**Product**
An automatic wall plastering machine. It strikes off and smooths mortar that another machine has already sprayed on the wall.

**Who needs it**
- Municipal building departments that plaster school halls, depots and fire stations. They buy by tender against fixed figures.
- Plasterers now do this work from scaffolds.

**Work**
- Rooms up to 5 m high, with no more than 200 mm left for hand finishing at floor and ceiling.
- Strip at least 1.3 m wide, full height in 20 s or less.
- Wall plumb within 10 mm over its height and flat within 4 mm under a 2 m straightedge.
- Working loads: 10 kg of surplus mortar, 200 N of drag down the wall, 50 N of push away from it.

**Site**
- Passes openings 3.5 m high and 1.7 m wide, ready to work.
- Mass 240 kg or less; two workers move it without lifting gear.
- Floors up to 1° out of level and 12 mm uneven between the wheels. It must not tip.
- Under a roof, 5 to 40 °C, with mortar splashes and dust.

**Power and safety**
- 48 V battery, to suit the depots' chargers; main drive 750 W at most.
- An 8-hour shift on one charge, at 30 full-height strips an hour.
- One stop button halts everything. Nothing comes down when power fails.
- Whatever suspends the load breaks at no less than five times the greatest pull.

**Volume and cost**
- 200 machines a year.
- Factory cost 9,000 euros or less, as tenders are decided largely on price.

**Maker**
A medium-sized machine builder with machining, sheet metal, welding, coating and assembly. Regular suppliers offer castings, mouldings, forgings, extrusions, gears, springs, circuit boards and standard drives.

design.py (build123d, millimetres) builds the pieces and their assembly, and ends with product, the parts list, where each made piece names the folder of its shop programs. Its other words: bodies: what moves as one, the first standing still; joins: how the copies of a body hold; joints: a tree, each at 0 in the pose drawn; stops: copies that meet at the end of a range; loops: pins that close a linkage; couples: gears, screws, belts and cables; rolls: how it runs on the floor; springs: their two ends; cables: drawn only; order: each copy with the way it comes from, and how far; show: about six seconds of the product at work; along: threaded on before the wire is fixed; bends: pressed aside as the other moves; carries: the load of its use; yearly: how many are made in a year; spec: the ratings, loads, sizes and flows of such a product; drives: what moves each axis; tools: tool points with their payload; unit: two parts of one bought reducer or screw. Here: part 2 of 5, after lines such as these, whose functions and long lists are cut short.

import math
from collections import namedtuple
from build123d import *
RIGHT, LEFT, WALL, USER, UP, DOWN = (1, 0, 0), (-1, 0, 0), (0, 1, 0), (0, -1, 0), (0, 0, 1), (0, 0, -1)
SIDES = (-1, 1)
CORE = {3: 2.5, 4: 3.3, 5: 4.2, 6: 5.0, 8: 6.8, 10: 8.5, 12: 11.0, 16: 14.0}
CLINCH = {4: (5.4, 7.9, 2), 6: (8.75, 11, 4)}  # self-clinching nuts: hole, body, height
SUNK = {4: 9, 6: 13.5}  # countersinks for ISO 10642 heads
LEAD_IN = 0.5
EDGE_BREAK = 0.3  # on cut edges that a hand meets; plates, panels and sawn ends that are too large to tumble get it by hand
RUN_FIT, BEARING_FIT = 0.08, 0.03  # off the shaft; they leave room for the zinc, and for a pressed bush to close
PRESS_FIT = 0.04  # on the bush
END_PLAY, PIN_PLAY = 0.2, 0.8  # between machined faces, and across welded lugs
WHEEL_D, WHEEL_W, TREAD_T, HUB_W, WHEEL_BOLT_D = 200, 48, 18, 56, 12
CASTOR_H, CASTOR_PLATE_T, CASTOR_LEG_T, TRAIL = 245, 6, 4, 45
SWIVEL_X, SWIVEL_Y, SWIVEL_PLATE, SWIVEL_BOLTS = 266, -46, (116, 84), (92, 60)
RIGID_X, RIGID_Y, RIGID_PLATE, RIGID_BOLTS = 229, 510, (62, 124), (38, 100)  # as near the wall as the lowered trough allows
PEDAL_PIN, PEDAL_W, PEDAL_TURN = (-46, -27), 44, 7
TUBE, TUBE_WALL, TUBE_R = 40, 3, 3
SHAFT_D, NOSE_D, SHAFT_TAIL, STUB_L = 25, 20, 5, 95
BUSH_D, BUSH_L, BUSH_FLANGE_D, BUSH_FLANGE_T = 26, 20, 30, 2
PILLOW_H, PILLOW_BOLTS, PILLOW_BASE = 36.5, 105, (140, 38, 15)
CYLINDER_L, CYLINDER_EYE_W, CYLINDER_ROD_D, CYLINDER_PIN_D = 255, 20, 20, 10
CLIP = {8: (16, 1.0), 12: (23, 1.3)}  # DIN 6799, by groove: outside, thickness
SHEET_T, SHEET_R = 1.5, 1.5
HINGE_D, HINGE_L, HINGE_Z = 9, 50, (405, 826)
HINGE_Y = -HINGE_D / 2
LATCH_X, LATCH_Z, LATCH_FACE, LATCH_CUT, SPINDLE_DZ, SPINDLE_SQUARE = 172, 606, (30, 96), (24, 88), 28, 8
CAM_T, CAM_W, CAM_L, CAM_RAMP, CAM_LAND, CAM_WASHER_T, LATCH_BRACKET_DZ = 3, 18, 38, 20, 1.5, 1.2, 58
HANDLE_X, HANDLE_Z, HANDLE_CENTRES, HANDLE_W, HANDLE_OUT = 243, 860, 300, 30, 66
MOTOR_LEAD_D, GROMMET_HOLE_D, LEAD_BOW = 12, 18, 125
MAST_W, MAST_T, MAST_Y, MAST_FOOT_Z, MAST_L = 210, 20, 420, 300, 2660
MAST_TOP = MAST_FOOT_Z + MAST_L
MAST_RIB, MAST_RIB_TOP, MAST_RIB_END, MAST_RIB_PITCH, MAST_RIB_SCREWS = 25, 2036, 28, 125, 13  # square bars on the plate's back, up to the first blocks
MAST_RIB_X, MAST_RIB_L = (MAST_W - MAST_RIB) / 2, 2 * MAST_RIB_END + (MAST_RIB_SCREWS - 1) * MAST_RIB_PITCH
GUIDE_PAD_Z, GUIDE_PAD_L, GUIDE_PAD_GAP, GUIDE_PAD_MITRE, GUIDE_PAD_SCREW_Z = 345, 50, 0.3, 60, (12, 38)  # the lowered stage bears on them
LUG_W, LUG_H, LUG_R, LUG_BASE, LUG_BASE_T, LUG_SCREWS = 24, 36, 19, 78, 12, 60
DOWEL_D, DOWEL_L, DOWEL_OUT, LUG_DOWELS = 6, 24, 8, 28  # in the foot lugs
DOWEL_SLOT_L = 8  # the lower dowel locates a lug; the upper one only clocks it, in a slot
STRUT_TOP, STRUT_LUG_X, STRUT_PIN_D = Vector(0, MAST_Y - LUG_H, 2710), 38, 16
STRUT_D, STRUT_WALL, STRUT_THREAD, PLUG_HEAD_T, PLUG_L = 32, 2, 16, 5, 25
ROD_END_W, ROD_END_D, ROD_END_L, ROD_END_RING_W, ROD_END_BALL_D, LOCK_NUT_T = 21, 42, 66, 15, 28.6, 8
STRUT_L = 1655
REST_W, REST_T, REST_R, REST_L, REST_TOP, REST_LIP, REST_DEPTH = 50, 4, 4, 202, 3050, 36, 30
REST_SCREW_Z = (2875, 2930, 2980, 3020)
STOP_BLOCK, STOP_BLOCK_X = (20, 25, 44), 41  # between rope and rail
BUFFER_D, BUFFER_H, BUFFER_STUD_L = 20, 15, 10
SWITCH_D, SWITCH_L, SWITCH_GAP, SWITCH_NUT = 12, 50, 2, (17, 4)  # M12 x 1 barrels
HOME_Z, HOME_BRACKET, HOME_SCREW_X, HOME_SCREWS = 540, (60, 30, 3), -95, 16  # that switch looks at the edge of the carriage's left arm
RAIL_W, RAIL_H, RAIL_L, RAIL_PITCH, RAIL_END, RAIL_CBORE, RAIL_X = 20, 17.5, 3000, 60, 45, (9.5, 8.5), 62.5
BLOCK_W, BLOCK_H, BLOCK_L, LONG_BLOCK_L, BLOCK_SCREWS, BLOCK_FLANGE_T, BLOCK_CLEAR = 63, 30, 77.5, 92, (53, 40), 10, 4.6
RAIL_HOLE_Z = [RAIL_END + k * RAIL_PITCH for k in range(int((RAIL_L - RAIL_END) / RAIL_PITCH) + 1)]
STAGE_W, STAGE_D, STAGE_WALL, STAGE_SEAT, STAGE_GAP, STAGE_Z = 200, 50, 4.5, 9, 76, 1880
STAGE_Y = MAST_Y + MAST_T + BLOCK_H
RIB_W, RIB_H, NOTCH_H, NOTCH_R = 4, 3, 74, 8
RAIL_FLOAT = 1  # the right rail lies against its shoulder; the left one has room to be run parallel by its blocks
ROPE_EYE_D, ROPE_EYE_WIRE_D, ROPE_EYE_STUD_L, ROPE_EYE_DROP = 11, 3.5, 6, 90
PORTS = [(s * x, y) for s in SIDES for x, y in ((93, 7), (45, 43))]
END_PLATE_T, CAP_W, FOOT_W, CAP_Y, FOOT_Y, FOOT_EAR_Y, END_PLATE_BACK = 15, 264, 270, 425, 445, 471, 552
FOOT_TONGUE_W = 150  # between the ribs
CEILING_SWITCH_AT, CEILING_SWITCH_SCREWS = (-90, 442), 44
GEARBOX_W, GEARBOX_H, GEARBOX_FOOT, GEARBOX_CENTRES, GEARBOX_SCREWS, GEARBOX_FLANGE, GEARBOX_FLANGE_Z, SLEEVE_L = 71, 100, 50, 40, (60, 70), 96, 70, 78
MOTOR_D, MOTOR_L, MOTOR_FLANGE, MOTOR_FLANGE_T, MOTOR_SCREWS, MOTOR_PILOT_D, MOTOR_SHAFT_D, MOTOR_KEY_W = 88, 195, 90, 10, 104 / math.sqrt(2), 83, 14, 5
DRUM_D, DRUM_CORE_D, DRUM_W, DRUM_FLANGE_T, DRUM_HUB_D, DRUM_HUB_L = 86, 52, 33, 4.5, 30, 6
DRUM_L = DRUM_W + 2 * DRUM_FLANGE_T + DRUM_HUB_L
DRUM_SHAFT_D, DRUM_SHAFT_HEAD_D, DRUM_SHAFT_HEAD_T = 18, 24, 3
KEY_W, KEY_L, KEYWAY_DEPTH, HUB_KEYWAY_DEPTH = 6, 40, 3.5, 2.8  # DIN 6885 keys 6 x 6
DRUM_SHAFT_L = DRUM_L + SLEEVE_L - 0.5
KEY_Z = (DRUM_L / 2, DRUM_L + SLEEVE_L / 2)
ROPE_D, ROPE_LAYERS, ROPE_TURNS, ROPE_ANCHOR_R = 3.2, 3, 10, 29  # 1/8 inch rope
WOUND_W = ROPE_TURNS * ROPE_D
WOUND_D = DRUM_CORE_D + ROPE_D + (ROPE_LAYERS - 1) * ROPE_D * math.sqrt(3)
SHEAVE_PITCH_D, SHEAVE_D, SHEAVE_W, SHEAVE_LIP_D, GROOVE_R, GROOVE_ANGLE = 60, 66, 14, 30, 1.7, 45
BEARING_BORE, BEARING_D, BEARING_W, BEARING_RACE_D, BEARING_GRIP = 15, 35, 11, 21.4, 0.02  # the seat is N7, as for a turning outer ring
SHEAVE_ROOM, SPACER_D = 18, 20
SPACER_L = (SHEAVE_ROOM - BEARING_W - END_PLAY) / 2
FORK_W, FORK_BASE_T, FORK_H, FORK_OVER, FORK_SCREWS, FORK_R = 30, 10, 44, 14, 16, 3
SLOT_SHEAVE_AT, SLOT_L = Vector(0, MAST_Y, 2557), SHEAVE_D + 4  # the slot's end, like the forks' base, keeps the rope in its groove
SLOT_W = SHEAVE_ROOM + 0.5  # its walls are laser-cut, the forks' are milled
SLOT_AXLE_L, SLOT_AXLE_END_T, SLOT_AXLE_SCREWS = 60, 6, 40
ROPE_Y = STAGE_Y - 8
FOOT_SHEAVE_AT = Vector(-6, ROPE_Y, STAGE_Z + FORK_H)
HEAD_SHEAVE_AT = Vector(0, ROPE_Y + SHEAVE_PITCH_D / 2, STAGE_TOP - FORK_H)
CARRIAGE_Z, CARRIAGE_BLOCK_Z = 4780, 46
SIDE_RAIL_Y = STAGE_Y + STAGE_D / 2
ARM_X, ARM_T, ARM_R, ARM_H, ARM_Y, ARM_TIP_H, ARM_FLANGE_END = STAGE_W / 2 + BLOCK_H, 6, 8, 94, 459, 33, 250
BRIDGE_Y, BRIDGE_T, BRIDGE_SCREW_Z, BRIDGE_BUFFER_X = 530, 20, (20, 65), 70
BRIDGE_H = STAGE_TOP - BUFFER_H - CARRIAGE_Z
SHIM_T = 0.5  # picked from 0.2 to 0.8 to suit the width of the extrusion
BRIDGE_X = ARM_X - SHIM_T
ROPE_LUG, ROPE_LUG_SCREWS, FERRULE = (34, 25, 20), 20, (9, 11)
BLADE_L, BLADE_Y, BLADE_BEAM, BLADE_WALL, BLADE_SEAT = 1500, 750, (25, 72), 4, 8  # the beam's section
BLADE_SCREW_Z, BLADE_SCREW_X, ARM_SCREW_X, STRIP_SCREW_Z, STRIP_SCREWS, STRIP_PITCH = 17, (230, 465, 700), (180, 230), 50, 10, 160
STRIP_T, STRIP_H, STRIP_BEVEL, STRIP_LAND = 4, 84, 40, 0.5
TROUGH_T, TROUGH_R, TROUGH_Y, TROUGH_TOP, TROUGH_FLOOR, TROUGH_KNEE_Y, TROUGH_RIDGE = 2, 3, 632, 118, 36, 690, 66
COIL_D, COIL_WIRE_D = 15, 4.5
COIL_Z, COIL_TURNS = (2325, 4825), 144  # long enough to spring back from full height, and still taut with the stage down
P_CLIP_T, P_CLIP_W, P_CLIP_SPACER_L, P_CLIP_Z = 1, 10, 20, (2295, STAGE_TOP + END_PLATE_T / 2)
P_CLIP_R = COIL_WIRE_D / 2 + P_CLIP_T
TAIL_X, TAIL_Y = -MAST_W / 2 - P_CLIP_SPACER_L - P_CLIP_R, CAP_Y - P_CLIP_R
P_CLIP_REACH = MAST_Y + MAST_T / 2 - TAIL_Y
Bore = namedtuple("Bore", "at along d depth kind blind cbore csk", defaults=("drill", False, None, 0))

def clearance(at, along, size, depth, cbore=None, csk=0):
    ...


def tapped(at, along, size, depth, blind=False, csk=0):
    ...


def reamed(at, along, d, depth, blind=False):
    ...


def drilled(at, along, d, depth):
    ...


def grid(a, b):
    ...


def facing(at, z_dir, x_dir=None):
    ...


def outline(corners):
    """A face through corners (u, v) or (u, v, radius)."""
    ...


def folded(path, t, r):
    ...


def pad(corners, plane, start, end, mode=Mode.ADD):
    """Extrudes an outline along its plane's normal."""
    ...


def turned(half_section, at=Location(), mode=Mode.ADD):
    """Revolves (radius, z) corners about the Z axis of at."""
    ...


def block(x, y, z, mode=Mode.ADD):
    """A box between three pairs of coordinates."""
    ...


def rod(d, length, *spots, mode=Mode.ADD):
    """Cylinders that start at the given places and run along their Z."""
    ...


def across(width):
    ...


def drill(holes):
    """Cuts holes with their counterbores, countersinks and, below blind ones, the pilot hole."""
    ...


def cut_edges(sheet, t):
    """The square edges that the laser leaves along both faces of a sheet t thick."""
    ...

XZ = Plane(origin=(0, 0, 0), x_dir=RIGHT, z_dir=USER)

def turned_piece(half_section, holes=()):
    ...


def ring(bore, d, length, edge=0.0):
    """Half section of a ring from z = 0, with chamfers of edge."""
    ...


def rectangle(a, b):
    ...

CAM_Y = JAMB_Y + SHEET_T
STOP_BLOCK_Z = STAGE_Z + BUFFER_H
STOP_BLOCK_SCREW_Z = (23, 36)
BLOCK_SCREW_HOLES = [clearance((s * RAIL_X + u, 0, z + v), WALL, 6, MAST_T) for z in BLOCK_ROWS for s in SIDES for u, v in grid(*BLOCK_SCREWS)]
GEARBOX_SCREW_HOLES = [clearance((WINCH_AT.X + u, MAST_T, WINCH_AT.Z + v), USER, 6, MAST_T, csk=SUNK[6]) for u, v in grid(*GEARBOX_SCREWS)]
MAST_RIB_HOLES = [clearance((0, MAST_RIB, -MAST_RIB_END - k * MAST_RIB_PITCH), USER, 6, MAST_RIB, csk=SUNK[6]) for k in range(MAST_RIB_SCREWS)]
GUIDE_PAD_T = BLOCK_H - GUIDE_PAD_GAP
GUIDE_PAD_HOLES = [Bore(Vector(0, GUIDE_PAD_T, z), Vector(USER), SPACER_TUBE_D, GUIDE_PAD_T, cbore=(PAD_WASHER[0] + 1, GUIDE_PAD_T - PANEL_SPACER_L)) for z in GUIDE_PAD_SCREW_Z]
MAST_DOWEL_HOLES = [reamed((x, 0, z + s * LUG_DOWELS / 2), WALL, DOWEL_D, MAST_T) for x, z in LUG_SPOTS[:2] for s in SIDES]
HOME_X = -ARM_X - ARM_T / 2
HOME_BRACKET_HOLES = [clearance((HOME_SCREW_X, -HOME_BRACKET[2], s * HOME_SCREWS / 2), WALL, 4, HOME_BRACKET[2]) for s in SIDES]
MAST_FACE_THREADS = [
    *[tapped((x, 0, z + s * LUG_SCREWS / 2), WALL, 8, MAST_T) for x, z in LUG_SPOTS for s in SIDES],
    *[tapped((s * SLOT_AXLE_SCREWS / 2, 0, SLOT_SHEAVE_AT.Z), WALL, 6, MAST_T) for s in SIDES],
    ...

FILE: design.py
MAST_BACK_THREADS = [
    *[tapped((STOP_BLOCK_X, MAST_T, STOP_BLOCK_Z + z), USER, 6, 13, blind=True) for z in STOP_BLOCK_SCREW_Z],
    *[tapped((s * MAST_RIB_X, MAST_T, start + h.at.Z), USER, 6, 13, blind=True) for s in SIDES for start, holes in ((MAST_RIB_TOP, MAST_RIB_HOLES), (GUIDE_PAD_Z, GUIDE_PAD_HOLES)) for h in holes]]
MAST_EDGE_THREADS = [tapped((-MAST_W / 2, MAST_T / 2, P_CLIP_Z[0]), RIGHT, 4, 10, blind=True)]
MAST_HOLES = BLOCK_SCREW_HOLES + GEARBOX_SCREW_HOLES + MAST_DOWEL_HOLES + MAST_FACE_THREADS + MAST_BACK_THREADS + MAST_EDGE_THREADS
LUG_BORE = [Bore(Vector(LUG_W / 2, -LUG_H, 0), Vector(LEFT), BUSH_D, LUG_W, "ream", csk=BUSH_D + 2 * LEAD_IN)]
LUG_HOLES = [clearance((0, -LUG_BASE_T, s * LUG_SCREWS / 2), WALL, 8, LUG_BASE_T) for s in SIDES]
LUG_DOWEL_HOLE = reamed((0, 0, -LUG_DOWELS / 2), USER, DOWEL_D, DOWEL_OUT + 1, blind=True)
DOWEL_SLOT_PLANE = Plane(origin=(0, 0, LUG_DOWELS / 2), x_dir=UP, z_dir=USER)
REST_STRAP_HOLES = [clearance((0, -REST_T, z - REST_TOP), WALL, 6, REST_T) for z in REST_SCREW_Z]
REST_BLOCK_HOLES = [tapped((0, 0, z - MAST_TOP), WALL, 6, 14, blind=True) for z in REST_SCREW_Z[2:]]
STOP_BLOCK_HOLES = [clearance((0, STOP_BLOCK[1], z), USER, 6, STOP_BLOCK[1], (11, 6.5)) for z in STOP_BLOCK_SCREW_Z] + [tapped((0, 14, 0), UP, 6, BUFFER_STUD_L + 2, blind=True)]
SLOT_AXLE_HOLES = [clearance((s * SLOT_AXLE_SCREWS / 2, -SLOT_AXLE_END_T, 0), WALL, 6, SLOT_AXLE_END_T) for s in SIDES]
FORK_THREADS = [tapped((0, s * FORK_SCREWS / 2, 0), UP, 6, FORK_BASE_T) for s in SIDES]
FORK_BORE = [reamed((FORK_W / 2, 0, FORK_H), LEFT, BEARING_BORE, FORK_W)]
DRUM_SHAFT_HOLES = [tapped((0, 0, DRUM_SHAFT_L), DOWN, 8, 14, blind=True, csk=10)]
DRUM_HOLES = [drilled((0, -ROPE_ANCHOR_R, 0), UP, ROPE_D + 0.5, DRUM_FLANGE_T)]


def make_fixed_plate(deburred=True):
    with BuildPart() as plate:
        pad([(u, MAST_FOOT_Z + MAST_L / 2 + v) for u, v in rectangle(MAST_W, MAST_L)], XZ, -MAST_T, 0)
        pad([(u, SLOT_SHEAVE_AT.Z + v, 5) for u, v in rectangle(SLOT_W, SLOT_L)], XZ, -MAST_T, 0, Mode.SUBTRACT)
        if deburred:
            chamfer(cut_edges(plate.part, MAST_T), EDGE_BREAK)
        drill(MAST_HOLES)
    return plate.part


def make_mast_rib():
    """z = 0 is its top. With both ribs the plate is five times as stiff towards the wall."""
    with BuildPart() as rib:
        block(across(MAST_RIB), (0, MAST_RIB), (-MAST_RIB_L, 0))
        drill(MAST_RIB_HOLES)
    return rib.part


def make_guide_pad():
    """The slope on top leads the stage's foot in."""
    slope = math.tan(math.radians(GUIDE_PAD_MITRE))
    with BuildPart() as guide:
        pad([(0, 0), (GUIDE_PAD_T, 0), (GUIDE_PAD_T, GUIDE_PAD_L), (0, GUIDE_PAD_L + GUIDE_PAD_T * slope)], Plane.YZ, *across(MAST_RIB))
        drill(GUIDE_PAD_HOLES)
    return guide.part


def make_home_bracket():
    """y = 0 is the fixed plate's face, z = 0 the switch's axis."""
    length, width, t = HOME_BRACKET
    with BuildPart() as bracket:
        pad([(HOME_X - SWITCH_D + length / 2 + u, v, 4) for u, v in rectangle(length, width)], XZ, 0, t)
        drill(HOME_BRACKET_HOLES + [drilled((HOME_X, -t, 0), WALL, SWITCH_D + 0.3, t)])
    return bracket.part


def lug_outline():
    ear, top = LUG_BASE / 2, -LUG_H - LUG_R
    return [(0, -ear), (0, ear), (-LUG_BASE_T, ear, 2), (-LUG_BASE_T, LUG_R, 4.5), (top, LUG_R, LUG_R), (top, -LUG_R, LUG_R), (-LUG_BASE_T, -LUG_R, 4.5), (-LUG_BASE_T, -ear, 2)]


def make_mast_lug():
    with BuildPart() as lug:
        pad(lug_outline(), Plane.YZ, *across(LUG_W))
        drill(LUG_BORE + LUG_HOLES + [LUG_DOWEL_HOLE])
        for depth, lead, taper in ((LUG_DOWEL_HOLE.depth, 0, 0), (LEAD_IN, LEAD_IN, 45)):
            with BuildSketch(DOWEL_SLOT_PLANE):
                SlotOverall(DOWEL_SLOT_L + 2 * lead, DOWEL_D + 2 * lead)
            extrude(amount=depth, taper=taper, mode=Mode.SUBTRACT)
    return lug.part


def make_rest_strap():
    """The black strap on top of the fixed stage, on whose lip the cap comes to rest; z = 0 is the lip's top."""
    with BuildPart() as strap:
        pad(folded([(REST_LIP - REST_T, 0), (-REST_T, 0), (-REST_T, -REST_L)], REST_T, REST_R), Plane.YZ, *across(REST_W))
        drill(REST_STRAP_HOLES)
    return strap.part


def rest_block_outline():
    h = REST_TOP - REST_T - MAST_TOP
    return [(0, 0), (REST_DEPTH, 0), (REST_DEPTH, h), (0, h, REST_R + 1)]


def make_rest_block():
    with BuildPart() as post:
        pad(rest_block_outline(), Plane.YZ, *across(REST_W))
        drill(REST_BLOCK_HOLES)
    return post.part


def make_stop_block():
    with BuildPart() as stop:
        block(across(STOP_BLOCK[0]), (0, STOP_BLOCK[1]), (0, STOP_BLOCK[2]))
        drill(STOP_BLOCK_HOLES)
    return stop.part


def sheave_section():
    w, R, seat, flank = SHEAVE_W / 2, SHEAVE_D / 2, (BEARING_D - BEARING_GRIP) / 2, math.radians(GROOVE_ANGLE / 2)
    apex = (SHEAVE_PITCH_D - ROPE_D) / 2 + GROOVE_R - GROOVE_R / math.sin(flank)
    mouth = (R - apex) * math.tan(flank)
    return [(SHEAVE_LIP_D / 2, -w), (R, -w), (R, -mouth), (apex, 0, GROOVE_R), (R, mouth), (R, w),
            (seat + LEAD_IN, w), (seat, w - LEAD_IN), (seat, -BEARING_W / 2), (SHEAVE_LIP_D / 2, -BEARING_W / 2)]


def make_sheave():
    return turned_piece(sheave_section())


def sheave_spacer_section():
    return ring(BEARING_BORE + 0.1, SPACER_D, SPACER_L)


def make_sheave_spacer():
    return turned_piece(sheave_spacer_section())


def slot_axle_section():
    r, c, half = (BEARING_BORE - BEARING_FIT) / 2, LEAD_IN, SLOT_AXLE_L / 2
    return [(0, -half), (r - c, -half), (r, c - half), (r, half - c), (r - c, half), (0, half)]


def make_slot_axle():
    """Round in the slot, with flat ends that are screwed to the plate's face."""
    with BuildPart() as axle:
        turned(slot_axle_section(), facing((0, 0, 0), RIGHT))
        for s in SIDES:
            ends = (s * (SHEAVE_ROOM - END_PLAY) / 2, s * SLOT_AXLE_L / 2)
            block(ends, (0, BEARING_BORE), across(BEARING_BORE), Mode.SUBTRACT)
            block(ends, (-BEARING_BORE, -SLOT_AXLE_END_T), across(BEARING_BORE), Mode.SUBTRACT)
        drill(SLOT_AXLE_HOLES)
    return axle.part


def fork_outline():
    x, gap, top = FORK_W / 2, SHEAVE_ROOM / 2, FORK_H + FORK_OVER
    return [(-x, 0), (x, 0), (x, top), (gap, top), (gap, FORK_BASE_T, FORK_R), (-gap, FORK_BASE_T, FORK_R), (-gap, top), (-x, top)]


def make_sheave_fork():
    with BuildPart() as fork:
        pad(fork_outline(), XZ, *across(FORK_W))
        drill(FORK_THREADS + FORK_BORE)
    return fork.part


def drum_section():
    r, R, core, c = DRUM_SHAFT_D / 2, DRUM_D / 2, DRUM_CORE_D / 2, LEAD_IN
    a, b, end = DRUM_FLANGE_T, DRUM_FLANGE_T + DRUM_W, DRUM_L - DRUM_HUB_L
    return [(r, c), (r + c, 0), (R - c, 0), (R, c), (R, a), (core, a), (core, b), (R, b), (R, end - c), (R - c, end), (DRUM_HUB_D / 2, end), (DRUM_HUB_D / 2, DRUM_L), (r + c, DRUM_L), (r, DRUM_L - c)]


def make_drum():
    with BuildPart() as drum:
        turned(drum_section())
        block((0, DRUM_SHAFT_D / 2 + HUB_KEYWAY_DEPTH), across(KEY_W), (0, DRUM_L), Mode.SUBTRACT)
        drill(DRUM_HOLES)
    return drum.part


def drum_shaft_section():
    r, head, c = (DRUM_SHAFT_D - BEARING_FIT) / 2, DRUM_SHAFT_HEAD_D / 2, LEAD_IN
    return [(0, -DRUM_SHAFT_HEAD_T), (head - c, -DRUM_SHAFT_HEAD_T), (head, c - DRUM_SHAFT_HEAD_T), (head, 0), (r, 0), (r, DRUM_SHAFT_L - c), (r - c, DRUM_SHAFT_L), (0, DRUM_SHAFT_L)]


KEY_PLANE = Plane(origin=(DRUM_SHAFT_D / 2 - KEYWAY_DEPTH, 0, 0), x_dir=UP, z_dir=RIGHT)


def make_drum_shaft():
    with BuildPart() as shaft:
        turned(drum_shaft_section())
        with BuildSketch(KEY_PLANE):
            with Locations(*[(z, 0) for z in KEY_Z]):
                SlotOverall(KEY_L, KEY_W)
        extrude(amount=KEY_W, mode=Mode.SUBTRACT)
        drill(DRUM_SHAFT_HOLES)
    return shaft.part


# ---------------------------------------------------------------- strut

STRUT_PLUG_HOLES = [tapped((0, 0, -PLUG_HEAD_T), UP, STRUT_THREAD, PLUG_HEAD_T + PLUG_L)]
STRUT_COLLAR_L = STRUT_LUG_X - LUG_W / 2 - ROD_END_W / 2


def make_strut_tube():
    return turned_piece(ring(STRUT_D - 2 * STRUT_WALL, STRUT_D, STRUT_L))


def strut_plug_section():
    R, r, c = STRUT_D / 2, STRUT_D / 2 - STRUT_WALL - 0.15, LEAD_IN
    return [(0, -PLUG_HEAD_T), (R - c, -PLUG_HEAD_T), (R, c - PLUG_HEAD_T), (R, 0), (r, 0), (r, PLUG_L - c), (r - c, PLUG_L), (0, PLUG_L)]


def make_strut_plug():
    return turned_piece(strut_plug_section(), STRUT_PLUG_HOLES)


def strut_bush_section():
    """Its collar bears on the rod end's ball."""
    r, R, collar, c = STRUT_PIN_D / 2, (BUSH_D + PRESS_FIT) / 2, BUSH_FLANGE_D / 2, LEAD_IN
    return [(r, c - STRUT_COLLAR_L), (r + c, -STRUT_COLLAR_L), (collar - 4, -STRUT_COLLAR_L), (collar, 4 - STRUT_COLLAR_L), (collar, 0), (R, 0),
            (R, LUG_W - c), (R - c, LUG_W), (r + c, LUG_W), (r, LUG_W - c)]


def make_strut_bush():
    return turned_piece(strut_bush_section())


# ---------------------------------------------------------------- moving stage

STAGE_RAIL_THREADS = [tapped((s * RAIL_X, 0, z), WALL, 5, STAGE_SEAT) for s in SIDES for z in RAIL_HOLE_Z] + \
                     [tapped((s * STAGE_W / 2, STAGE_D / 2, z), (-s, 0, 0), 5, STAGE_SEAT) for s in SIDES for z in RAIL_HOLE_Z]
STAGE_END_THREADS = [tapped((x, y, z), way, 6, 18) for z, way in ((0, UP), (RAIL_L, DOWN)) for x, y in PORTS]
ROPE_EYE_THREAD = [tapped((0, 0, RAIL_L - ROPE_EYE_DROP), WALL, 5, STAGE_WALL)]
CAP_HOLES = [*[clearance((x, STAGE_Y + y, END_PLATE_T), DOWN, 6, END_PLATE_T, (11, 6.5)) for x, y in PORTS],
             *[clearance((0, HEAD_SHEAVE_AT.Y + s * FORK_SCREWS / 2, END_PLATE_T), DOWN, 6, END_PLATE_T) for s in SIDES],
             tapped((0, MAST_Y + REST_DEPTH / 2 + 3, END_PLATE_T), DOWN, 6, END_PLATE_T),
             *[tapped((CEILING_SWITCH_AT[0] + s * CEILING_SWITCH_SCREWS / 2, CEILING_SWITCH_AT[1], END_PLATE_T), DOWN, 4, END_PLATE_T) for s in SIDES],
             tapped((TAIL_X + P_CLIP_REACH, CAP_Y, END_PLATE_T / 2), WALL, 4, 10, blind=True)]
FOOT_HOLES = [*[clearance((x, STAGE_Y + y, -END_PLATE_T), UP, 6, END_PLATE_T) for x, y in PORTS],
              *[clearance((FOOT_SHEAVE_AT.X + s * FORK_SCREWS / 2, ROPE_Y, -END_PLATE_T), UP, 6, END_PLATE_T) for s in SIDES]]

def stage_section():
    """Two boxes joined by a web, with a shoulder for each front rail; and the two voids."""
    x, gap, w, seat, rib = STAGE_W / 2, STAGE_GAP / 2, STAGE_WALL, STAGE_SEAT, RAIL_X + RAIL_W / 2
    right, left = ([(u, 0), (u, -RIB_H), (u + RIB_W, -RIB_H), (u + RIB_W, 0), (x, 0), (x, STAGE_D), (gap, STAGE_D), (gap, w)] for u in (rib, rib + RAIL_FLOAT))
    boss, y = 13, STAGE_D / 2
    void = [(gap + w, w), (RAIL_X - seat - 3, w), (RAIL_X - seat + 1, seat), (RAIL_X + seat - 1, seat), (RAIL_X + seat + 3, w), (x - boss - 3, w), (x - boss, boss), (x - seat, boss + 2),
            (x - seat, y + seat), (x - w, y + seat + 4), (x - w, STAGE_D - w), (gap + boss + 3, STAGE_D - w), (gap + boss, STAGE_D - boss), (gap + w, STAGE_D - boss - 3)]
    return right + [(-u, v) for u, v in left[::-1]], [[(s * u, v) for u, v in void] for s in SIDES]


def stage_notch(z, way):
    x = STAGE_GAP / 2 - 1
    return [(-x, z), (-x, z + way * NOTCH_H, NOTCH_R), (x, z + way * NOTCH_H, NOTCH_R), (x, z)]


def make_moving_stage():
    skin, voids = stage_section()
    with BuildPart() as stage:
        with BuildSketch():
            add(outline(skin))
            add([outline(void) for void in voids], mode=Mode.SUBTRACT)
            with Locations(*PORTS):
                Circle(CORE[6] / 2, mode=Mode.SUBTRACT)
        extrude(amount=RAIL_L)
        for z, way in ((0, 1), (RAIL_L, -1)):
            pad(stage_notch(z, way), XZ, -STAGE_WALL, 0, Mode.SUBTRACT)
        drill(STAGE_RAIL_THREADS + STAGE_END_THREADS + ROPE_EYE_THREAD)
    return stage.part


def cap_outline():
    return [(u, (CAP_Y + END_PLATE_BACK) / 2 + v, 3) for u, v in rectangle(CAP_W, END_PLATE_BACK - CAP_Y)]


def make_mast_cap():
    with BuildPart() as cap:
        pad(cap_outline(), Plane.XY, 0, END_PLATE_T)
        drill(CAP_HOLES)
    return cap.part


def foot_outline():
    half = [(FOOT_TONGUE_W / 2, FOOT_Y, 3), (FOOT_TONGUE_W / 2, FOOT_EAR_Y, 5), (FOOT_W / 2, FOOT_EAR_Y, 3), (FOOT_W / 2, END_PLATE_BACK, 3)]
    return half + [(-u, v, r) for u, v, r in half[::-1]]


def make_foot_plate():
    with BuildPart() as foot:
        pad(foot_outline(), Plane.XY, -END_PLATE_T, 0)
        drill(FOOT_HOLES)
    return foot.part


# ---------------------------------------------------------------- carriage and blade; their origin is on the mast's middle, at y = 0, level with the carriage's underside

ARM_FACE_Y = BLADE_Y - TROUGH_T
ARM_BLOCK_HOLES = [clearance((ARM_X + ARM_T, SIDE_RAIL_Y + u, CARRIAGE_BLOCK_Z + v), LEFT, 6, ARM_T) for u, v in grid(*BLOCK_SCREWS)]
ARM_BRIDGE_HOLES = [clearance((ARM_X + ARM_T, BRIDGE_Y + BRIDGE_T / 2, z), LEFT, 8, ARM_T) for z in BRIDGE_SCREW_Z]
ARM_BLADE_HOLES = [clearance((x, ARM_FACE_Y - ARM_T, BLADE_SCREW_Z), WALL, 6, ARM_T) for x in ARM_SCREW_X]
BLADE_XS = sorted(s * x for s in SIDES for x in {*BLADE_SCREW_X, *ARM_SCREW_X})
STRIP_XS = [(k - (STRIP_SCREWS - 1) / 2) * STRIP_PITCH for k in range(STRIP_SCREWS)]
TROUGH_HOLES = [clearance((x, ARM_FACE_Y, BLADE_SCREW_Z), WALL, 6, TROUGH_T) for x in BLADE_XS]
BLADE_BEAM_HOLES = [tapped((x, BLADE_Y, BLADE_SCREW_Z), WALL, 6, BLADE_SEAT) for x in BLADE_XS] + \
                   [tapped((x, BLADE_Y + BLADE_BEAM[0], STRIP_SCREW_Z), USER, 4, BLADE_SEAT) for x in STRIP_XS]
STRIP_Y = BLADE_Y + BLADE_BEAM[0] + STRIP_T
STRIP_HOLES = [clearance((x, STRIP_Y, STRIP_SCREW_Z), USER, 4, STRIP_T, csk=SUNK[4]) for x in STRIP_XS]
BRIDGE_LUG_HOLES = [clearance((s * ROPE_LUG_SCREWS / 2, BRIDGE_Y + BRIDGE_T, ROPE_LUG[2] / 2), USER, 6, BRIDGE_T) for s in SIDES]
BRIDGE_END_THREADS = [tapped((s * BRIDGE_X, BRIDGE_Y + BRIDGE_T / 2, z), (-s, 0, 0), 8, 22, blind=True) for s in SIDES for z in BRIDGE_SCREW_Z]
BRIDGE_BUFFER_THREADS = [tapped((s * BRIDGE_BUFFER_X, BRIDGE_Y + BRIDGE_T / 2, z), way, 6, BUFFER_STUD_L + 2, blind=True) for z, way in ((0, UP), (BRIDGE_H, DOWN)) for s in SIDES]
ANCHOR_Y = HEAD_SHEAVE_AT.Y + SHEAVE_PITCH_D / 2
ROPE_LUG_HOLES = [tapped((s * ROPE_LUG_SCREWS / 2, BRIDGE_Y, ROPE_LUG[2] / 2), USER, 6, 17, blind=True) for s in SIDES] + [drilled((0, ANCHOR_Y, ROPE_LUG[2]), DOWN, ROPE_D + 1, ROPE_LUG[2])]


def make_right_arm():
    shoulder = BRIDGE_Y + BRIDGE_T + 10
    with BuildPart() as arm:
        pad(folded([(ARM_FLANGE_END, ARM_FACE_Y), (ARM_X, ARM_FACE_Y), (ARM_X, ARM_Y)], ARM_T, ARM_R), Plane.XY, 0, ARM_TIP_H)
        pad([(ARM_Y, ARM_TIP_H), (TROUGH_Y - 3, ARM_TIP_H), (TROUGH_Y - 3, ARM_H - 22, 4), (shoulder, ARM_H, 20), (ARM_Y, ARM_H, 4)], Plane.YZ, ARM_X, ARM_X + ARM_T)
        drill(ARM_BLOCK_HOLES + ARM_BRIDGE_HOLES + ARM_BLADE_HOLES)
    return arm.part


def make_left_arm():
    with BuildPart() as arm:
        add(make_right_arm())
        mirror(about=Plane.YZ, mode=Mode.REPLACE)
    return arm.part


def make_carriage_bridge():
    with BuildPart() as bridge:
        block((-BRIDGE_X, BRIDGE_X), (BRIDGE_Y, BRIDGE_Y + BRIDGE_T), (0, BRIDGE_H))
        drill(BRIDGE_LUG_HOLES + BRIDGE_END_THREADS + BRIDGE_BUFFER_THREADS)
    return bridge.part


def make_bridge_shim():
    with BuildPart() as shim:
        block(across(SHIM_T), (BRIDGE_Y, BRIDGE_Y + BRIDGE_T), (0, BRIDGE_H))
        drill([clearance((SHIM_T / 2, BRIDGE_Y + BRIDGE_T / 2, z), LEFT, 8, SHIM_T) for z in BRIDGE_SCREW_Z])
    return shim.part


def make_rope_lug():
    with BuildPart() as lug:
        block(across(ROPE_LUG[0]), (BRIDGE_Y - ROPE_LUG[1], BRIDGE_Y), (0, ROPE_LUG[2]))
        drill(ROPE_LUG_HOLES)
    return lug.part


def make_trough(deburred=True):
    """Catches the surplus that the blade cuts off."""
    face = ARM_FACE_Y
    with BuildPart() as trough:
        pad(folded([(TROUGH_Y, TROUGH_TOP), (TROUGH_Y, TROUGH_FLOOR), (TROUGH_KNEE_Y, TROUGH_FLOOR), (face, TROUGH_RIDGE), (face, 2)], TROUGH_T, TROUGH_R), Plane.YZ, *across(BLADE_L))
        if deburred:
            chamfer(cut_edges(trough.part, TROUGH_T), EDGE_BREAK)
        drill(TROUGH_HOLES)
    return trough.part


def blade_beam_section():
    front, back, top, w, seat = BLADE_Y, BLADE_Y + BLADE_BEAM[0], BLADE_BEAM[1], BLADE_WALL, BLADE_SEAT
    a, b = BLADE_SCREW_Z, STRIP_SCREW_Z
    void = [(front + seat, w), (back - w, w), (back - w, b - 10), (back - seat, b - 6), (back - seat, b + 6), (back - w, b + 10), (back - w, top - w), (front + w, top - w), (front + w, a + 12), (front + seat, a + 8)]
    return [(front, 0), (back, 0), (back, top), (front, top)], [void]


def make_blade_beam():
    skin, voids = blade_beam_section()
    with BuildPart() as beam:
        pad(skin, Plane.YZ, *across(BLADE_L))
        pad(voids[0], Plane.YZ, *across(BLADE_L), Mode.SUBTRACT)
        chamfer(beam.edges().filter_by(Axis.X, reverse=True), EDGE_BREAK)
        drill(BLADE_BEAM_HOLES)
    return beam.part


def make_wear_strip():
    """Its flat face smooths the wall; its bevelled top edge cuts."""
    back, heel = STRIP_Y - STRIP_T, STRIP_H - (STRIP_T - STRIP_LAND) / math.tan(math.radians(STRIP_BEVEL))
    with BuildPart() as strip:
        pad([(back, 0), (STRIP_Y, 0), (STRIP_Y, STRIP_H), (STRIP_Y - STRIP_LAND, STRIP_H), (back, heel)], Plane.YZ, *across(BLADE_L))
        chamfer(strip.edges().filter_by(Axis.Z), EDGE_BREAK)
        drill(STRIP_HOLES)
    return strip.part


# ---------------------------------------------------------------- standard parts

def hexagon(across_flats, z0, z1, mode=Mode.ADD):
    r = across_flats / math.sqrt(3)
    pad([(r * math.cos(k * math.pi / 3), r * math.sin(k * math.pi / 3)) for k in range(6)], Plane.XY, z0, z1, mode)


def shank(d, length):
    return [(0, -length), (0.4 * d, -length), (d / 2, 0.1 * d - length)]


def make_screw(name):
    """By its standard and size, such as ISO4762 M6x20."""
    standard, size = name.split(" M")
    d, length = map(int, size.split("x"))
    key = {3: 2.5, 4: 3, 5: 4, 6: 5, 8: 6, 10: 8}[d]
    with BuildPart() as screw:
        if standard == "ISO4762":
            head = {3: 5.5, 4: 7, 5: 8.5, 6: 10, 8: 13}[d] / 2
            turned([*shank(d, length), (d / 2, 0), (head, 0), (head, d), (0, d)])
            hexagon(key, 0.45 * d, d, Mode.SUBTRACT)
        elif standard == "ISO7380":
            head, high = {3: 5.7, 4: 7.6, 5: 9.5, 6: 10.5, 8: 14}[d] / 2, 0.55 * d
            turned([*shank(d, length), (d / 2, 0), (head, 0), (head, 0.15 * high), (0.8 * head, 0.6 * high), (0.45 * head, high), (0, high)])
            hexagon(0.6 * d, 0.3 * high, high, Mode.SUBTRACT)
        elif standard == "ISO10642":
            turned([*shank(d, length), (d / 2, -0.62 * d), (1.12 * d, 0), (0, 0)])
            hexagon(0.6 * d, -0.45 * d, 0, Mode.SUBTRACT)
        elif standard == "ISO4026":
            turned([*shank(d, length), (d / 2, 0), (0, 0)])
            hexagon(d / 2, -2, 0, Mode.SUBTRACT)
        else:
            turned([*shank(d, length), (d / 2, 0), (0, 0)])
            hexagon(1.6 * d, 0, 0.64 * d)
    return screw.part


def make_nut(d, across_flats, height):
    with BuildPart() as nut:
        hexagon(across_flats, 0, height)
        rod(d, height, mode=Mode.SUBTRACT)
    return nut.part


def make_clip(groove_d):
    d, t = CLIP[groove_d]
    with BuildPart() as clip:
        turned(ring(groove_d, d, t))
        block((0, d), across(0.85 * groove_d), (0, t), Mode.SUBTRACT)
    return clip.part


def make_locking_nut(d, across_flats, height, collar):
    with BuildPart() as nut:
        hexagon(across_flats, 0, height)
        turned([(0, height), (0.47 * across_flats, height), (0.4 * across_flats, height + collar), (0, height + collar)])
        rod(d, height + collar, mode=Mode.SUBTRACT)
    return nut.part


def make_clinch_nut(d):
    hole, body, height = CLINCH[d]
    return turned_piece([(d / 2, -0.9), (hole / 2, -0.9), (hole / 2, 0), (body / 2, 0), (body / 2, height), (d / 2, height)])


def make_gland():
    with BuildPart() as gland:
        turned([(3.3, -8), (6, -8), (6, 5.5), (8.4, 5.5), (8.4, 16), (6, 22), (3.3, 22)])
        hexagon(15, 0, 3.5)
        rod(6.6, 3.5, mode=Mode.SUBTRACT)
    return gland.part


def make_grommet():
    r, groove, lip = MOTOR_LEAD_D / 2, GROMMET_HOLE_D / 2, GROMMET_HOLE_D / 2 + 1.5
    return turned_piece([(r, -2), (lip, -2), (lip, 0), (groove, 0), (groove, SHEET_T), (lip, SHEET_T), (lip, SHEET_T + 2), (r, SHEET_T + 2)])


def make_buffer(d=BUFFER_D, stud=BUFFER_STUD_L):
    return turned_piece([(0, -stud), (3, -stud), (3, 0), (d / 2, 0), (d / 2, BUFFER_H, 2), (0, BUFFER_H)])


def make_cap_nut():
    with BuildPart() as nut:
        hexagon(10, 0, 4.8)
        turned([(0, 4.8), (4.75, 4.8), (4.75, 12, 4.5), (0, 12)])
        rod(6, 7.2, mode=Mode.SUBTRACT)
    return nut.part


def make_dowel():
    r, c = DOWEL_D / 2, 0.6
    return turned_piece([(0, 0), (r - c, 0), (r, c), (r, DOWEL_L - c), (r - c, DOWEL_L), (0, DOWEL_L)])


def make_rope_eye():
    """Keeps a slack rope in line with the head sheave; the rope runs along X."""
    with BuildPart() as eye:
        turned([(0, -ROPE_EYE_STUD_L), (2.5, -ROPE_EYE_STUD_L), (2.5, 0), (4, 0), (4, 2.5), (0, 2.5)])
        with Locations(facing((0, 0, STAGE_Y - ROPE_Y), RIGHT)):
            Torus(ROPE_EYE_D / 2, ROPE_EYE_WIRE_D / 2)
    return eye.part


def make_key():
    with BuildPart() as key:
        with BuildSketch(KEY_PLANE):
            SlotOverall(KEY_L, KEY_W)
        extrude(amount=KEY_W)
    return key.part


def make_tube_cap():
    inside = TUBE - 2 * TUBE_WALL + 0.08
    with BuildPart() as cap:
        pad([(u, v, TUBE_R) for u, v in rectangle(TUBE, TUBE)], Plane.XY, 0, 3)
        pad(rectangle(inside, inside), Plane.XY, -12, 0)
        pad(rectangle(inside - 4, inside - 4), Plane.XY, -12, 0, Mode.SUBTRACT)
    return cap.part


# ---------------------------------------------------------------- bought units: castors, with the origin in the middle of the top plate

WHEEL_DROP = WHEEL_D / 2 - CASTOR_H
LEG_X = HUB_W / 2 + 0.5
ALONG_X = facing((0, 0, 0), RIGHT)


def make_tyre():
    R, w = WHEEL_D / 2, WHEEL_W / 2
    with BuildPart() as tyre:
        turned([(R - TREAD_T, -w), (R - 4, -w, 9), (R, -w / 3, 20), (R, w / 3, 20), (R - 4, w, 9), (R - TREAD_T, w)], ALONG_X)
    return tyre.part


def make_wheel_centre():
    rim, w = WHEEL_D / 2 - TREAD_T, WHEEL_W / 2
    half = [(WHEEL_BOLT_D / 2 + 0.05, HUB_W / 2), (20, HUB_W / 2), (24, w - 2), (rim - 16, w - 4), (rim - 14, w - 9), (rim - 8, w - 9), (rim - 6, w), (rim, w)]
    with BuildPart() as centre:
        turned(half + [(r, -z) for r, z in half[::-1]], ALONG_X)
    return centre.part


def make_wheel_bolt():
    end = LEG_X + CASTOR_LEG_T
    with BuildPart() as bolt:
        rod(WHEEL_BOLT_D, 2 * end + 13, Pos(0, 0, -end))
        hexagon(18, -end - 7, -end)
        hexagon(18, end, end + 10)
    return bolt.part


def make_swivel_plate():
    with BuildPart() as plate:
        pad([(u, v, 10) for u, v in rectangle(*SWIVEL_PLATE)], Plane.XY, -CASTOR_PLATE_T, 0)
        turned([(0, -CASTOR_PLATE_T), (38, -CASTOR_PLATE_T), (38, -14, 3), (10, -14), (10, -24.2), (16, -24.2), (16, -29), (0, -29)])
        drill([clearance((u, v, 0), DOWN, 10, CASTOR_PLATE_T) for u, v in grid(*SWIVEL_BOLTS)])
    return plate.part


def make_swivel_fork():
    with BuildPart() as fork:
        turned([(10.05, -14.1), (39, -14.1, 3), (39, -24.1), (10.05, -24.1)])
        leg = [(32, -20), (26, -75, 60), (-TRAIL + 9, WHEEL_DROP - 18, 15), (-TRAIL - 19, WHEEL_DROP - 14, 15), (-38, -55, 30), (PEDAL_PIN[0] - 10, -38, 6), (PEDAL_PIN[0] - 10, -20, 4)]
        for s in SIDES:
            pad(leg, Plane.YZ, *sorted((s * LEG_X, s * (LEG_X + CASTOR_LEG_T))))
        rod(6, 2 * LEG_X, facing((-LEG_X, *PEDAL_PIN), RIGHT))
        drill([drilled((-HUB_W, -TRAIL, WHEEL_DROP), RIGHT, WHEEL_BOLT_D, 2 * HUB_W)])
    return fork.part


def make_brake_pedal():
    """Its origin is on its pin. Trodden down, its shoe bites into the tread."""
    with BuildPart() as pedal:
        pad([(6, 6, 5), (-38, 11, 8), (-74, 11, 4), (-80, 3), (-77, 1), (-72, 7), (-46, 7), (-52, -27, 2), (-38, -21), (-34, -2), (6, -6, 5)], Plane.YZ, *across(2 * LEG_X - 0.4))
        for s in SIDES:
            block((s * PEDAL_W / 2, s * LEG_X), (-90, -14), (-40, 20), Mode.SUBTRACT)
        drill([drilled((-HUB_W, 0, 0), RIGHT, 6.1, 2 * HUB_W)])
    return pedal.part


def make_rigid_fork():
    out = LEG_X + CASTOR_LEG_T
    with BuildPart() as fork:
        for s in SIDES:
            pad([(s * u, v, r) for u, v, r in folded([(LEG_X, WHEEL_DROP - 20), (LEG_X, -46), (7, -22), (7, -CASTOR_PLATE_T)], -CASTOR_LEG_T, 14)], XZ, -40, 40)
        pad([(-37, 0), (37, 0), (37, -55, 40), (12, WHEEL_DROP - 17, 13), (-12, WHEEL_DROP - 17, 13), (-37, -55, 40)], Plane.YZ, -out, out, Mode.INTERSECT)
        pad([(u, v, 8) for u, v in rectangle(*RIGID_PLATE)], Plane.XY, -CASTOR_PLATE_T, 0)
        drill([clearance((u, v, 0), DOWN, 10, CASTOR_PLATE_T) for u, v in grid(*RIGID_BOLTS)] + [drilled((-HUB_W, 0, WHEEL_DROP), RIGHT, WHEEL_BOLT_D, 2 * HUB_W)])
    return fork.part


# ---------------------------------------------------------------- bought units: bearings, cylinders, guides, winch

ALONG_Y = facing((0, 0, 0), WALL)
INSERT_R, INSERT_SPAN, INSERT_SCREW_Y = 17, (-19.8, 14.3), -14.8
INSERT_SET_SCREWS = [tapped(Vector(0, INSERT_SCREW_Y, 0) - way * INSERT_R, way, 6, 4.6) for way in (Vector(UP).rotate(Axis.Y, s * 60) for s in SIDES)]


def make_pillow_housing():
    """Hung base up; its origin is on the shaft."""
    length, width, t = PILLOW_BASE
    with BuildPart() as housing:
        pad([(u, v, 12) for u, v in rectangle(length, width)], Plane.XY, PILLOW_H - t, PILLOW_H)
        pad([(-40, PILLOW_H - t), (-34, -34, 30), (34, -34, 30), (40, PILLOW_H - t)], XZ, -11.5, 11.5)
        turned([(0, -19), (17.05, -19), (17.05, -7.6), (22.1, -7.6), (22.1, 7.6), (17.05, 7.6), (17.05, 19), (0, 19)], ALONG_Y, Mode.SUBTRACT)
        drill([clearance((s * PILLOW_BOLTS / 2, 0, PILLOW_H), DOWN, 10, t) for s in SIDES])
    return housing.part


def make_pillow_insert():
    with BuildPart() as insert:
        r, (front, back) = SHAFT_D / 2, INSERT_SPAN
        turned([(r, front), (INSERT_R, front), (INSERT_R, -7.5), (22, -7.5), (22, 7.5), (INSERT_R, 7.5), (INSERT_R, back), (r, back)], ALONG_Y)
        drill([h._replace(depth=8) for h in INSERT_SET_SCREWS])
    return insert.part


def make_cylinder_case():
    """Foot eye at the origin, pin along X, rod along Z; the motor lies beside the tube."""
    with BuildPart() as case:
        pad([(-11, 18), (-11, -11, 11), (11, -11, 11), (11, 18)], Plane.YZ, *across(CYLINDER_EYE_W))
        pad([(-20, -20, 12), (60, -20, 19), (60, 20, 19), (-20, 20, 12)], Plane.XY, 18, 56)
        turned([(0, 56), (17, 56), (17, 186), (18.5, 186), (18.5, 198, 2), (0, 198)])
        turned([(0, 56), (19, 56), (19, 146, 4), (0, 146)], Pos(40, 0, 0))
        drill([drilled((0, 0, 198), DOWN, CYLINDER_ROD_D + 0.1, 140), drilled((-20, 0, 0), RIGHT, CYLINDER_PIN_D, 40)])
    return case.part


def make_roll_rod():
    with BuildPart() as piston:
        turned([(0, 108), (CYLINDER_ROD_D / 2, 108), (CYLINDER_ROD_D / 2, CYLINDER_L + 11, 2), (0, CYLINDER_L + 11)])
        drill([drilled((-20, 0, CYLINDER_L), RIGHT, CYLINDER_PIN_D, 40)])
    return piston.part


def make_pitch_rod():
    return turned_piece([(0, 108), (CYLINDER_ROD_D / 2, 108), (CYLINDER_ROD_D / 2, CYLINDER_L), (STRUT_THREAD / 2, CYLINDER_L), (STRUT_THREAD / 2, CYLINDER_L + PLUG_L), (0, CYLINDER_L + PLUG_L)])


def make_rod_end():
    """Its origin is the middle of the ball; the shank points down."""
    w = ROD_END_RING_W / 2
    with BuildPart() as eye:
        turned([(0, -w), (ROD_END_D / 2, -w, 2), (ROD_END_D / 2, w, 2), (0, w)], ALONG_X)
        rod(STRUT_THREAD, ROD_END_L - 16, Pos(0, 0, -ROD_END_L))
        Sphere(ROD_END_BALL_D / 2 + 0.02, rotation=(0, 90, 0), mode=Mode.SUBTRACT)
    return eye.part


def make_rod_end_ball():
    with BuildPart() as ball:
        Sphere(ROD_END_BALL_D / 2, rotation=(0, 90, 0))
        block(across(ROD_END_W), across(ROD_END_D), across(ROD_END_D), Mode.INTERSECT)
        drill([drilled((-20, 0, 0), RIGHT, STRUT_PIN_D, 40)])
    return ball.part


def rail_outline(play=0.0):
    """Seat at y = 0, crown towards -Y."""
    x = RAIL_W / 2 + play
    half = [(x, 0), (x, -5 - play), (x - 2.5, -7.5 - play), (x - 2.5, -10.5 + play), (x, -13 + play), (x, -16 - play), (x - 1.5, -RAIL_H - play)]
    return half + [(-u, v) for u, v in half[::-1]]


RAIL_HOLES = [Bore(Vector(0, -RAIL_H, z), Vector(WALL), 6, RAIL_H, cbore=RAIL_CBORE) for z in RAIL_HOLE_Z]
GUIDE_BLOCK_HOLES = [tapped((u, -BLOCK_H, v), WALL, 6, BLOCK_FLANGE_T) for u, v in grid(*BLOCK_SCREWS)]


def make_rail():
    with BuildPart() as rail:
        pad(rail_outline(), Plane.XY, 0, RAIL_L)
        drill(RAIL_HOLES)
    return rail.part


def make_guide_block(length):
    with BuildPart() as slider:
        block(across(BLOCK_W), (-BLOCK_H, BLOCK_FLANGE_T - BLOCK_H), across(length - 27))
        pad([(-22, -BLOCK_CLEAR), (-22, 0.5 - BLOCK_H, 2), (22, 0.5 - BLOCK_H, 2), (22, -BLOCK_CLEAR)], Plane.XY, *across(length))
        pad(rail_outline(0.03), Plane.XY, *across(length), Mode.SUBTRACT)
        drill(GUIDE_BLOCK_HOLES)
    return slider.part


WORM_AT = Pos(0, -GEARBOX_CENTRES, 0)
GEARBOX_HOLES = [tapped((u, GEARBOX_FOOT, v), USER, 6, 14) for u, v in grid(*GEARBOX_SCREWS)] + \
                [tapped((u, v - GEARBOX_CENTRES, -GEARBOX_FLANGE_Z), UP, 6, MOTOR_FLANGE_T) for u, v in grid(MOTOR_SCREWS, MOTOR_SCREWS)]
WORM_WHEEL_D, WORM_D, SLEEVE_D = 60, 18, 30


def make_gearbox_housing():
    """Its origin is the middle of the output sleeve, which lies along X."""
    x, z, flange = GEARBOX_W / 2, GEARBOX_H / 2, -GEARBOX_FLANGE_Z
    with BuildPart() as housing:
        pad([(GEARBOX_FOOT - 4, -z + 6, 8), (GEARBOX_FOOT - 4, z - 6, 8), (-62, z - 6, 8), (-62, -z + 6, 8)], Plane.YZ, -x + 9, x - 9)
        for s in SIDES:
            pad([(GEARBOX_FOOT, -z, 5), (GEARBOX_FOOT, z, 5), (-71, z, 5), (-71, -z, 5)], Plane.YZ, *sorted((s * (x - 11), s * x)))
            pad([(GEARBOX_FOOT - 16, -z + 7, 4), (GEARBOX_FOOT - 16, z - 7, 4), (-64, z - 7, 4), (-64, -z + 7, 4)], Plane.YZ, *sorted((s * (x - 7), s * x)), Mode.SUBTRACT)
        turned([(0, -x - 1), (30, -x - 1), (30, -x + 1), (39, -x + 1), (39, x - 1), (30, x - 1), (30, x + 1), (0, x + 1)], ALONG_X)
        turned([(0, flange + 9), (38, flange + 9), (27, flange + 22), (25, z, 3), (0, z)], WORM_AT)
        for rib in (-32, -20, 20, 32):
            block((-x + 10, x - 10), (-69, -60), (rib - 1.5, rib + 1.5))
        turned([(6, 60), (12, 60), (12, 70, 1), (6, 70)], facing((0, 0, 0), USER))
        pad([(u, v - GEARBOX_CENTRES, 8) for u, v in rectangle(GEARBOX_FLANGE, GEARBOX_FLANGE)], Plane.XY, flange, flange + MOTOR_FLANGE_T)
        sleeve, wheel = SLEEVE_D / 2 + 0.05, WORM_WHEEL_D / 2 + 1.5
        turned([(0, -z), (sleeve, -z), (sleeve, -10.1), (wheel, -10.1), (wheel, 10.1), (sleeve, 10.1), (sleeve, z), (0, z)], ALONG_X, Mode.SUBTRACT)
        turned([(0, flange), (MOTOR_PILOT_D / 2, flange), (MOTOR_PILOT_D / 2, flange + 3.5), (13.05, flange + 3.5), (13.05, flange + 9.9), (16.1, flange + 9.9), (16.1, flange + 20.1),
                (13.05, flange + 20.1), (13.05, -26), (WORM_D / 2 + 0.05, -26), (WORM_D / 2 + 0.05, 41), (0, 41)], WORM_AT, Mode.SUBTRACT)
        drill(GEARBOX_HOLES)
    return housing.part


def make_worm_wheel():
    """With its keyed output sleeve, along Z."""
    r, R, half = SLEEVE_D / 2, WORM_WHEEL_D / 2, SLEEVE_L / 2
    with BuildPart() as wheel:
        turned([(DRUM_SHAFT_D / 2, -half), (r, -half), (r, -10), (R, -10), (R, 10), (r, 10), (r, half), (DRUM_SHAFT_D / 2, half)])
        block((0, DRUM_SHAFT_D / 2 + HUB_KEYWAY_DEPTH), across(KEY_W), (-half, half), Mode.SUBTRACT)
    return wheel.part


def make_worm():
    """With its keyed input bore; z = 0 is the motor flange."""
    bore, top = MOTOR_SHAFT_D / 2, GEARBOX_FLANGE_Z + 40
    with BuildPart() as worm:
        turned([(bore, 5), (13, 5), (13, 10), (16, 10), (16, 20), (13, 20), (13, 43), (WORM_D / 2, 43), (WORM_D / 2, top), (0, top), (0, 38), (bore, 38)])
        block((0, bore + 2.3), across(MOTOR_KEY_W), (5, 38), Mode.SUBTRACT)
    return worm.part


MOTOR_HOLES = [clearance((u, v, -MOTOR_FLANGE_T), UP, 6, MOTOR_FLANGE_T) for u, v in grid(MOTOR_SCREWS, MOTOR_SCREWS)]
MOTOR_LEAD_AT = Vector(-28, -10, -MOTOR_L)


def make_motor_case():
    """Stator, then the brake and the encoder under the end cover; z = 0 is its flange."""
    R, end = MOTOR_D / 2, -MOTOR_L
    with BuildPart() as case:
        pad([(u, v, 8) for u, v in rectangle(MOTOR_FLANGE, MOTOR_FLANGE)], Plane.XY, -MOTOR_FLANGE_T, 0)
        turned([(0, 3), (MOTOR_PILOT_D / 2 - 0.02, 3), (MOTOR_PILOT_D / 2 - 0.02, -5), (R, -5), (R, end + 34), (R - 1, end + 34), (R - 1, end + 32), (R + 1, end + 32), (R + 1, end, 5), (0, end)])
        with PolarLocations(R, 4):
            with Locations((0, 0, end + 9)):
                Cylinder(5, 18)
        turned([(0, 3), (MOTOR_SHAFT_D / 2 + 0.05, 3), (MOTOR_SHAFT_D / 2 + 0.05, -24.9), (22.5, -24.9), (22.5, -115.1), (6.05, -115.1), (6.05, -181), (0, -181)], mode=Mode.SUBTRACT)
        drill(MOTOR_HOLES)
    return case.part


def make_motor_rotor():
    r = MOTOR_SHAFT_D / 2 - 0.01
    with BuildPart() as rotor:
        turned([(0, 36), (r - 0.5, 36), (r, 35.5), (r, -25), (22, -25), (22, -115), (6, -115), (6, -180), (0, -180)])
        block((0, MOTOR_SHAFT_D / 2 + 2), across(MOTOR_KEY_W - 0.02), (8, 33))
    return rotor.part


def make_wound_rope():
    valley = WOUND_D / 2 + 0.15 * ROPE_D
    crests = [c for k in range(ROPE_TURNS) for c in ((valley, k * ROPE_D), (valley + ROPE_D / 2, (k + 0.5) * ROPE_D, 0.4 * ROPE_D))]
    return turned_piece([(DRUM_CORE_D / 2, WOUND_W), (DRUM_CORE_D / 2, 0), *crests, (valley, WOUND_W)])


def make_coiled_lead():
    """Its straight tails lie on Z."""
    start, pitch, r = P_CLIP_Z[0] - P_CLIP_W, (COIL_Z[1] - COIL_Z[0]) / COIL_TURNS, COIL_WIRE_D / 2
    with BuildPart() as coil:
        with BuildLine() as path:
            for k in range(COIL_TURNS):
                Helix(pitch, pitch, COIL_D / 2, center=(-COIL_D / 2, 0, COIL_Z[0] - start + k * pitch))
        with BuildSketch(Plane(origin=path.line @ 0, z_dir=path.line % 0)):
            Circle(r - 0.1)
        sweep(is_frenet=True)
        for low, high in ((start, COIL_Z[0] + r), (COIL_Z[1] - r, P_CLIP_Z[1] + P_CLIP_W)):
            rod(COIL_WIRE_D, high - low, Pos(0, 0, low - start))
    return coil.part


P_CLIP_HOLES = [clearance((P_CLIP_REACH, -P_CLIP_R + 2 * P_CLIP_T, 0), USER, 4, 2 * P_CLIP_T)]


def make_p_clip():
    """Its loop lies about Z, its tongue along X."""
    with BuildPart() as clip:
        rod(2 * P_CLIP_R, P_CLIP_W, Pos(0, 0, -P_CLIP_W / 2))
        pad([(0, -P_CLIP_W / 2), (P_CLIP_REACH + 5, -P_CLIP_W / 2, 4), (P_CLIP_REACH + 5, P_CLIP_W / 2, 4), (0, P_CLIP_W / 2)], XZ, P_CLIP_R - 2 * P_CLIP_T, P_CLIP_R)
        rod(COIL_WIRE_D, P_CLIP_W, Pos(0, 0, -P_CLIP_W / 2), mode=Mode.SUBTRACT)
        drill(P_CLIP_HOLES)
    return clip.part


# ---------------------------------------------------------------- bought units: fittings and electrics

HANDLE_THREADS = [tapped((0, 0, s * HANDLE_CENTRES / 2), USER, 8, 15) for s in SIDES]
HANDLE_END = HANDLE_CENTRES / 2 + 19

def handle_bow():
    half = [(0, HANDLE_END), (-26, HANDLE_END, 14), (-HANDLE_OUT, HANDLE_END - 34, 26), (-HANDLE_OUT, 0)]
    inner = [(24 - HANDLE_OUT, HANDLE_END - 52, 18), (-14, HANDLE_END - 38, 9), (0, HANDLE_END - 38)]
    corners = half[:-1] + [(c[0], -c[1], *c[2:]) for c in half[-2::-1]] + [(c[0], -c[1], *c[2:]) for c in inner[::-1]] + inner
    with BuildPart() as bow:
        pad(corners, Plane.YZ, *across(HANDLE_W))
        fillet([e for e in bow.edges() if abs(abs(e.center().X) - HANDLE_W / 2) < 1e-6 and e.center().Y < -1e-6], 10)
    return bow.part


def handle_cap_zone(s):
    return [(y, s * (HANDLE_END - back)) for y, back in ((-3, -2), (-HANDLE_OUT - 2, -2), (-HANDLE_OUT - 2, 66), (13 - HANDLE_OUT, 50), (-23, 13), (-3, 8))]


def make_handle():
    with BuildPart() as handle:
        add(handle_bow())
        for s in SIDES:
            pad(handle_cap_zone(s), Plane.YZ, *across(2 * HANDLE_W), Mode.SUBTRACT)
        drill(HANDLE_THREADS)
    return handle.part


def make_handle_cap():
    with BuildPart() as cap:
        add(handle_bow())
        pad(handle_cap_zone(1), Plane.YZ, *across(2 * HANDLE_W), Mode.INTERSECT)
    return cap.part


def make_hinge_half(with_pin):
    """Weld-on hinge: a barrel on a foot, to one side of the door gap."""
    s, half = (-1, HINGE_L / 2) if with_pin else (1, HINGE_L / 2)
    with BuildPart() as hinge:
        turned([(0, s * 0.05), (HINGE_D / 2 - 0.2, s * 0.05), (HINGE_D / 2 - 0.2, s * half, 2), (0, s * half)])
        block((s * 2, s * 7), (0, -HINGE_Y), (s * 2, s * (half - 3)))
        if with_pin:
            turned([(0, -1), (2.5, -1), (2.5, 14), (3, 14), (3, 17), (0, 17)])
        else:
            turned([(0, 0), (2.55, 0), (2.55, 13.9), (3.05, 13.9), (3.05, 17.1), (0, 17.1)], mode=Mode.SUBTRACT)
    return hinge.part


def make_latch_housing():
    """Flush lever lock; its origin is on the door's face, on the spindle."""
    with BuildPart() as housing:
        pad([(u, v - SPINDLE_DZ, 5) for u, v in rectangle(*LATCH_FACE)], XZ, 0, 3)
        pad([(u, v - SPINDLE_DZ, 2) for u, v in rectangle(*LATCH_CUT)], XZ, 2 - CAM_Y, 0)
        turned([(0, -3), (6.05, -3), (6.05, 4), (8.05, 4), (8.05, 8.2), (6.05, 8.2), (6.05, CAM_Y), (0, CAM_Y)], ALONG_Y, Mode.SUBTRACT)
        drill(LATCH_HOUSING_THREAD)
    return housing.part


def make_latch_bracket():
    """Bears on the inside of the door, and draws the housing into its cut-out."""
    x, back = LATCH_CUT[0] / 2 + 2, CAM_Y - 2
    with BuildPart() as bracket:
        pad(folded([(-x, SHEET_T), (-x, back), (x, back), (x, SHEET_T)], SHEET_T, SHEET_R), Plane.XY, -LATCH_BRACKET_DZ - 10, 10 - LATCH_BRACKET_DZ)
        drill(LATCH_BRACKET_HOLES)
    return bracket.part


LATCH_HOUSING_THREAD = [tapped((0, CAM_Y - 2, -LATCH_BRACKET_DZ), USER, 4, 10)]
LATCH_BRACKET_HOLES = [clearance((0, CAM_Y - 2 + SHEET_T, -LATCH_BRACKET_DZ), USER, 4, SHEET_T)]
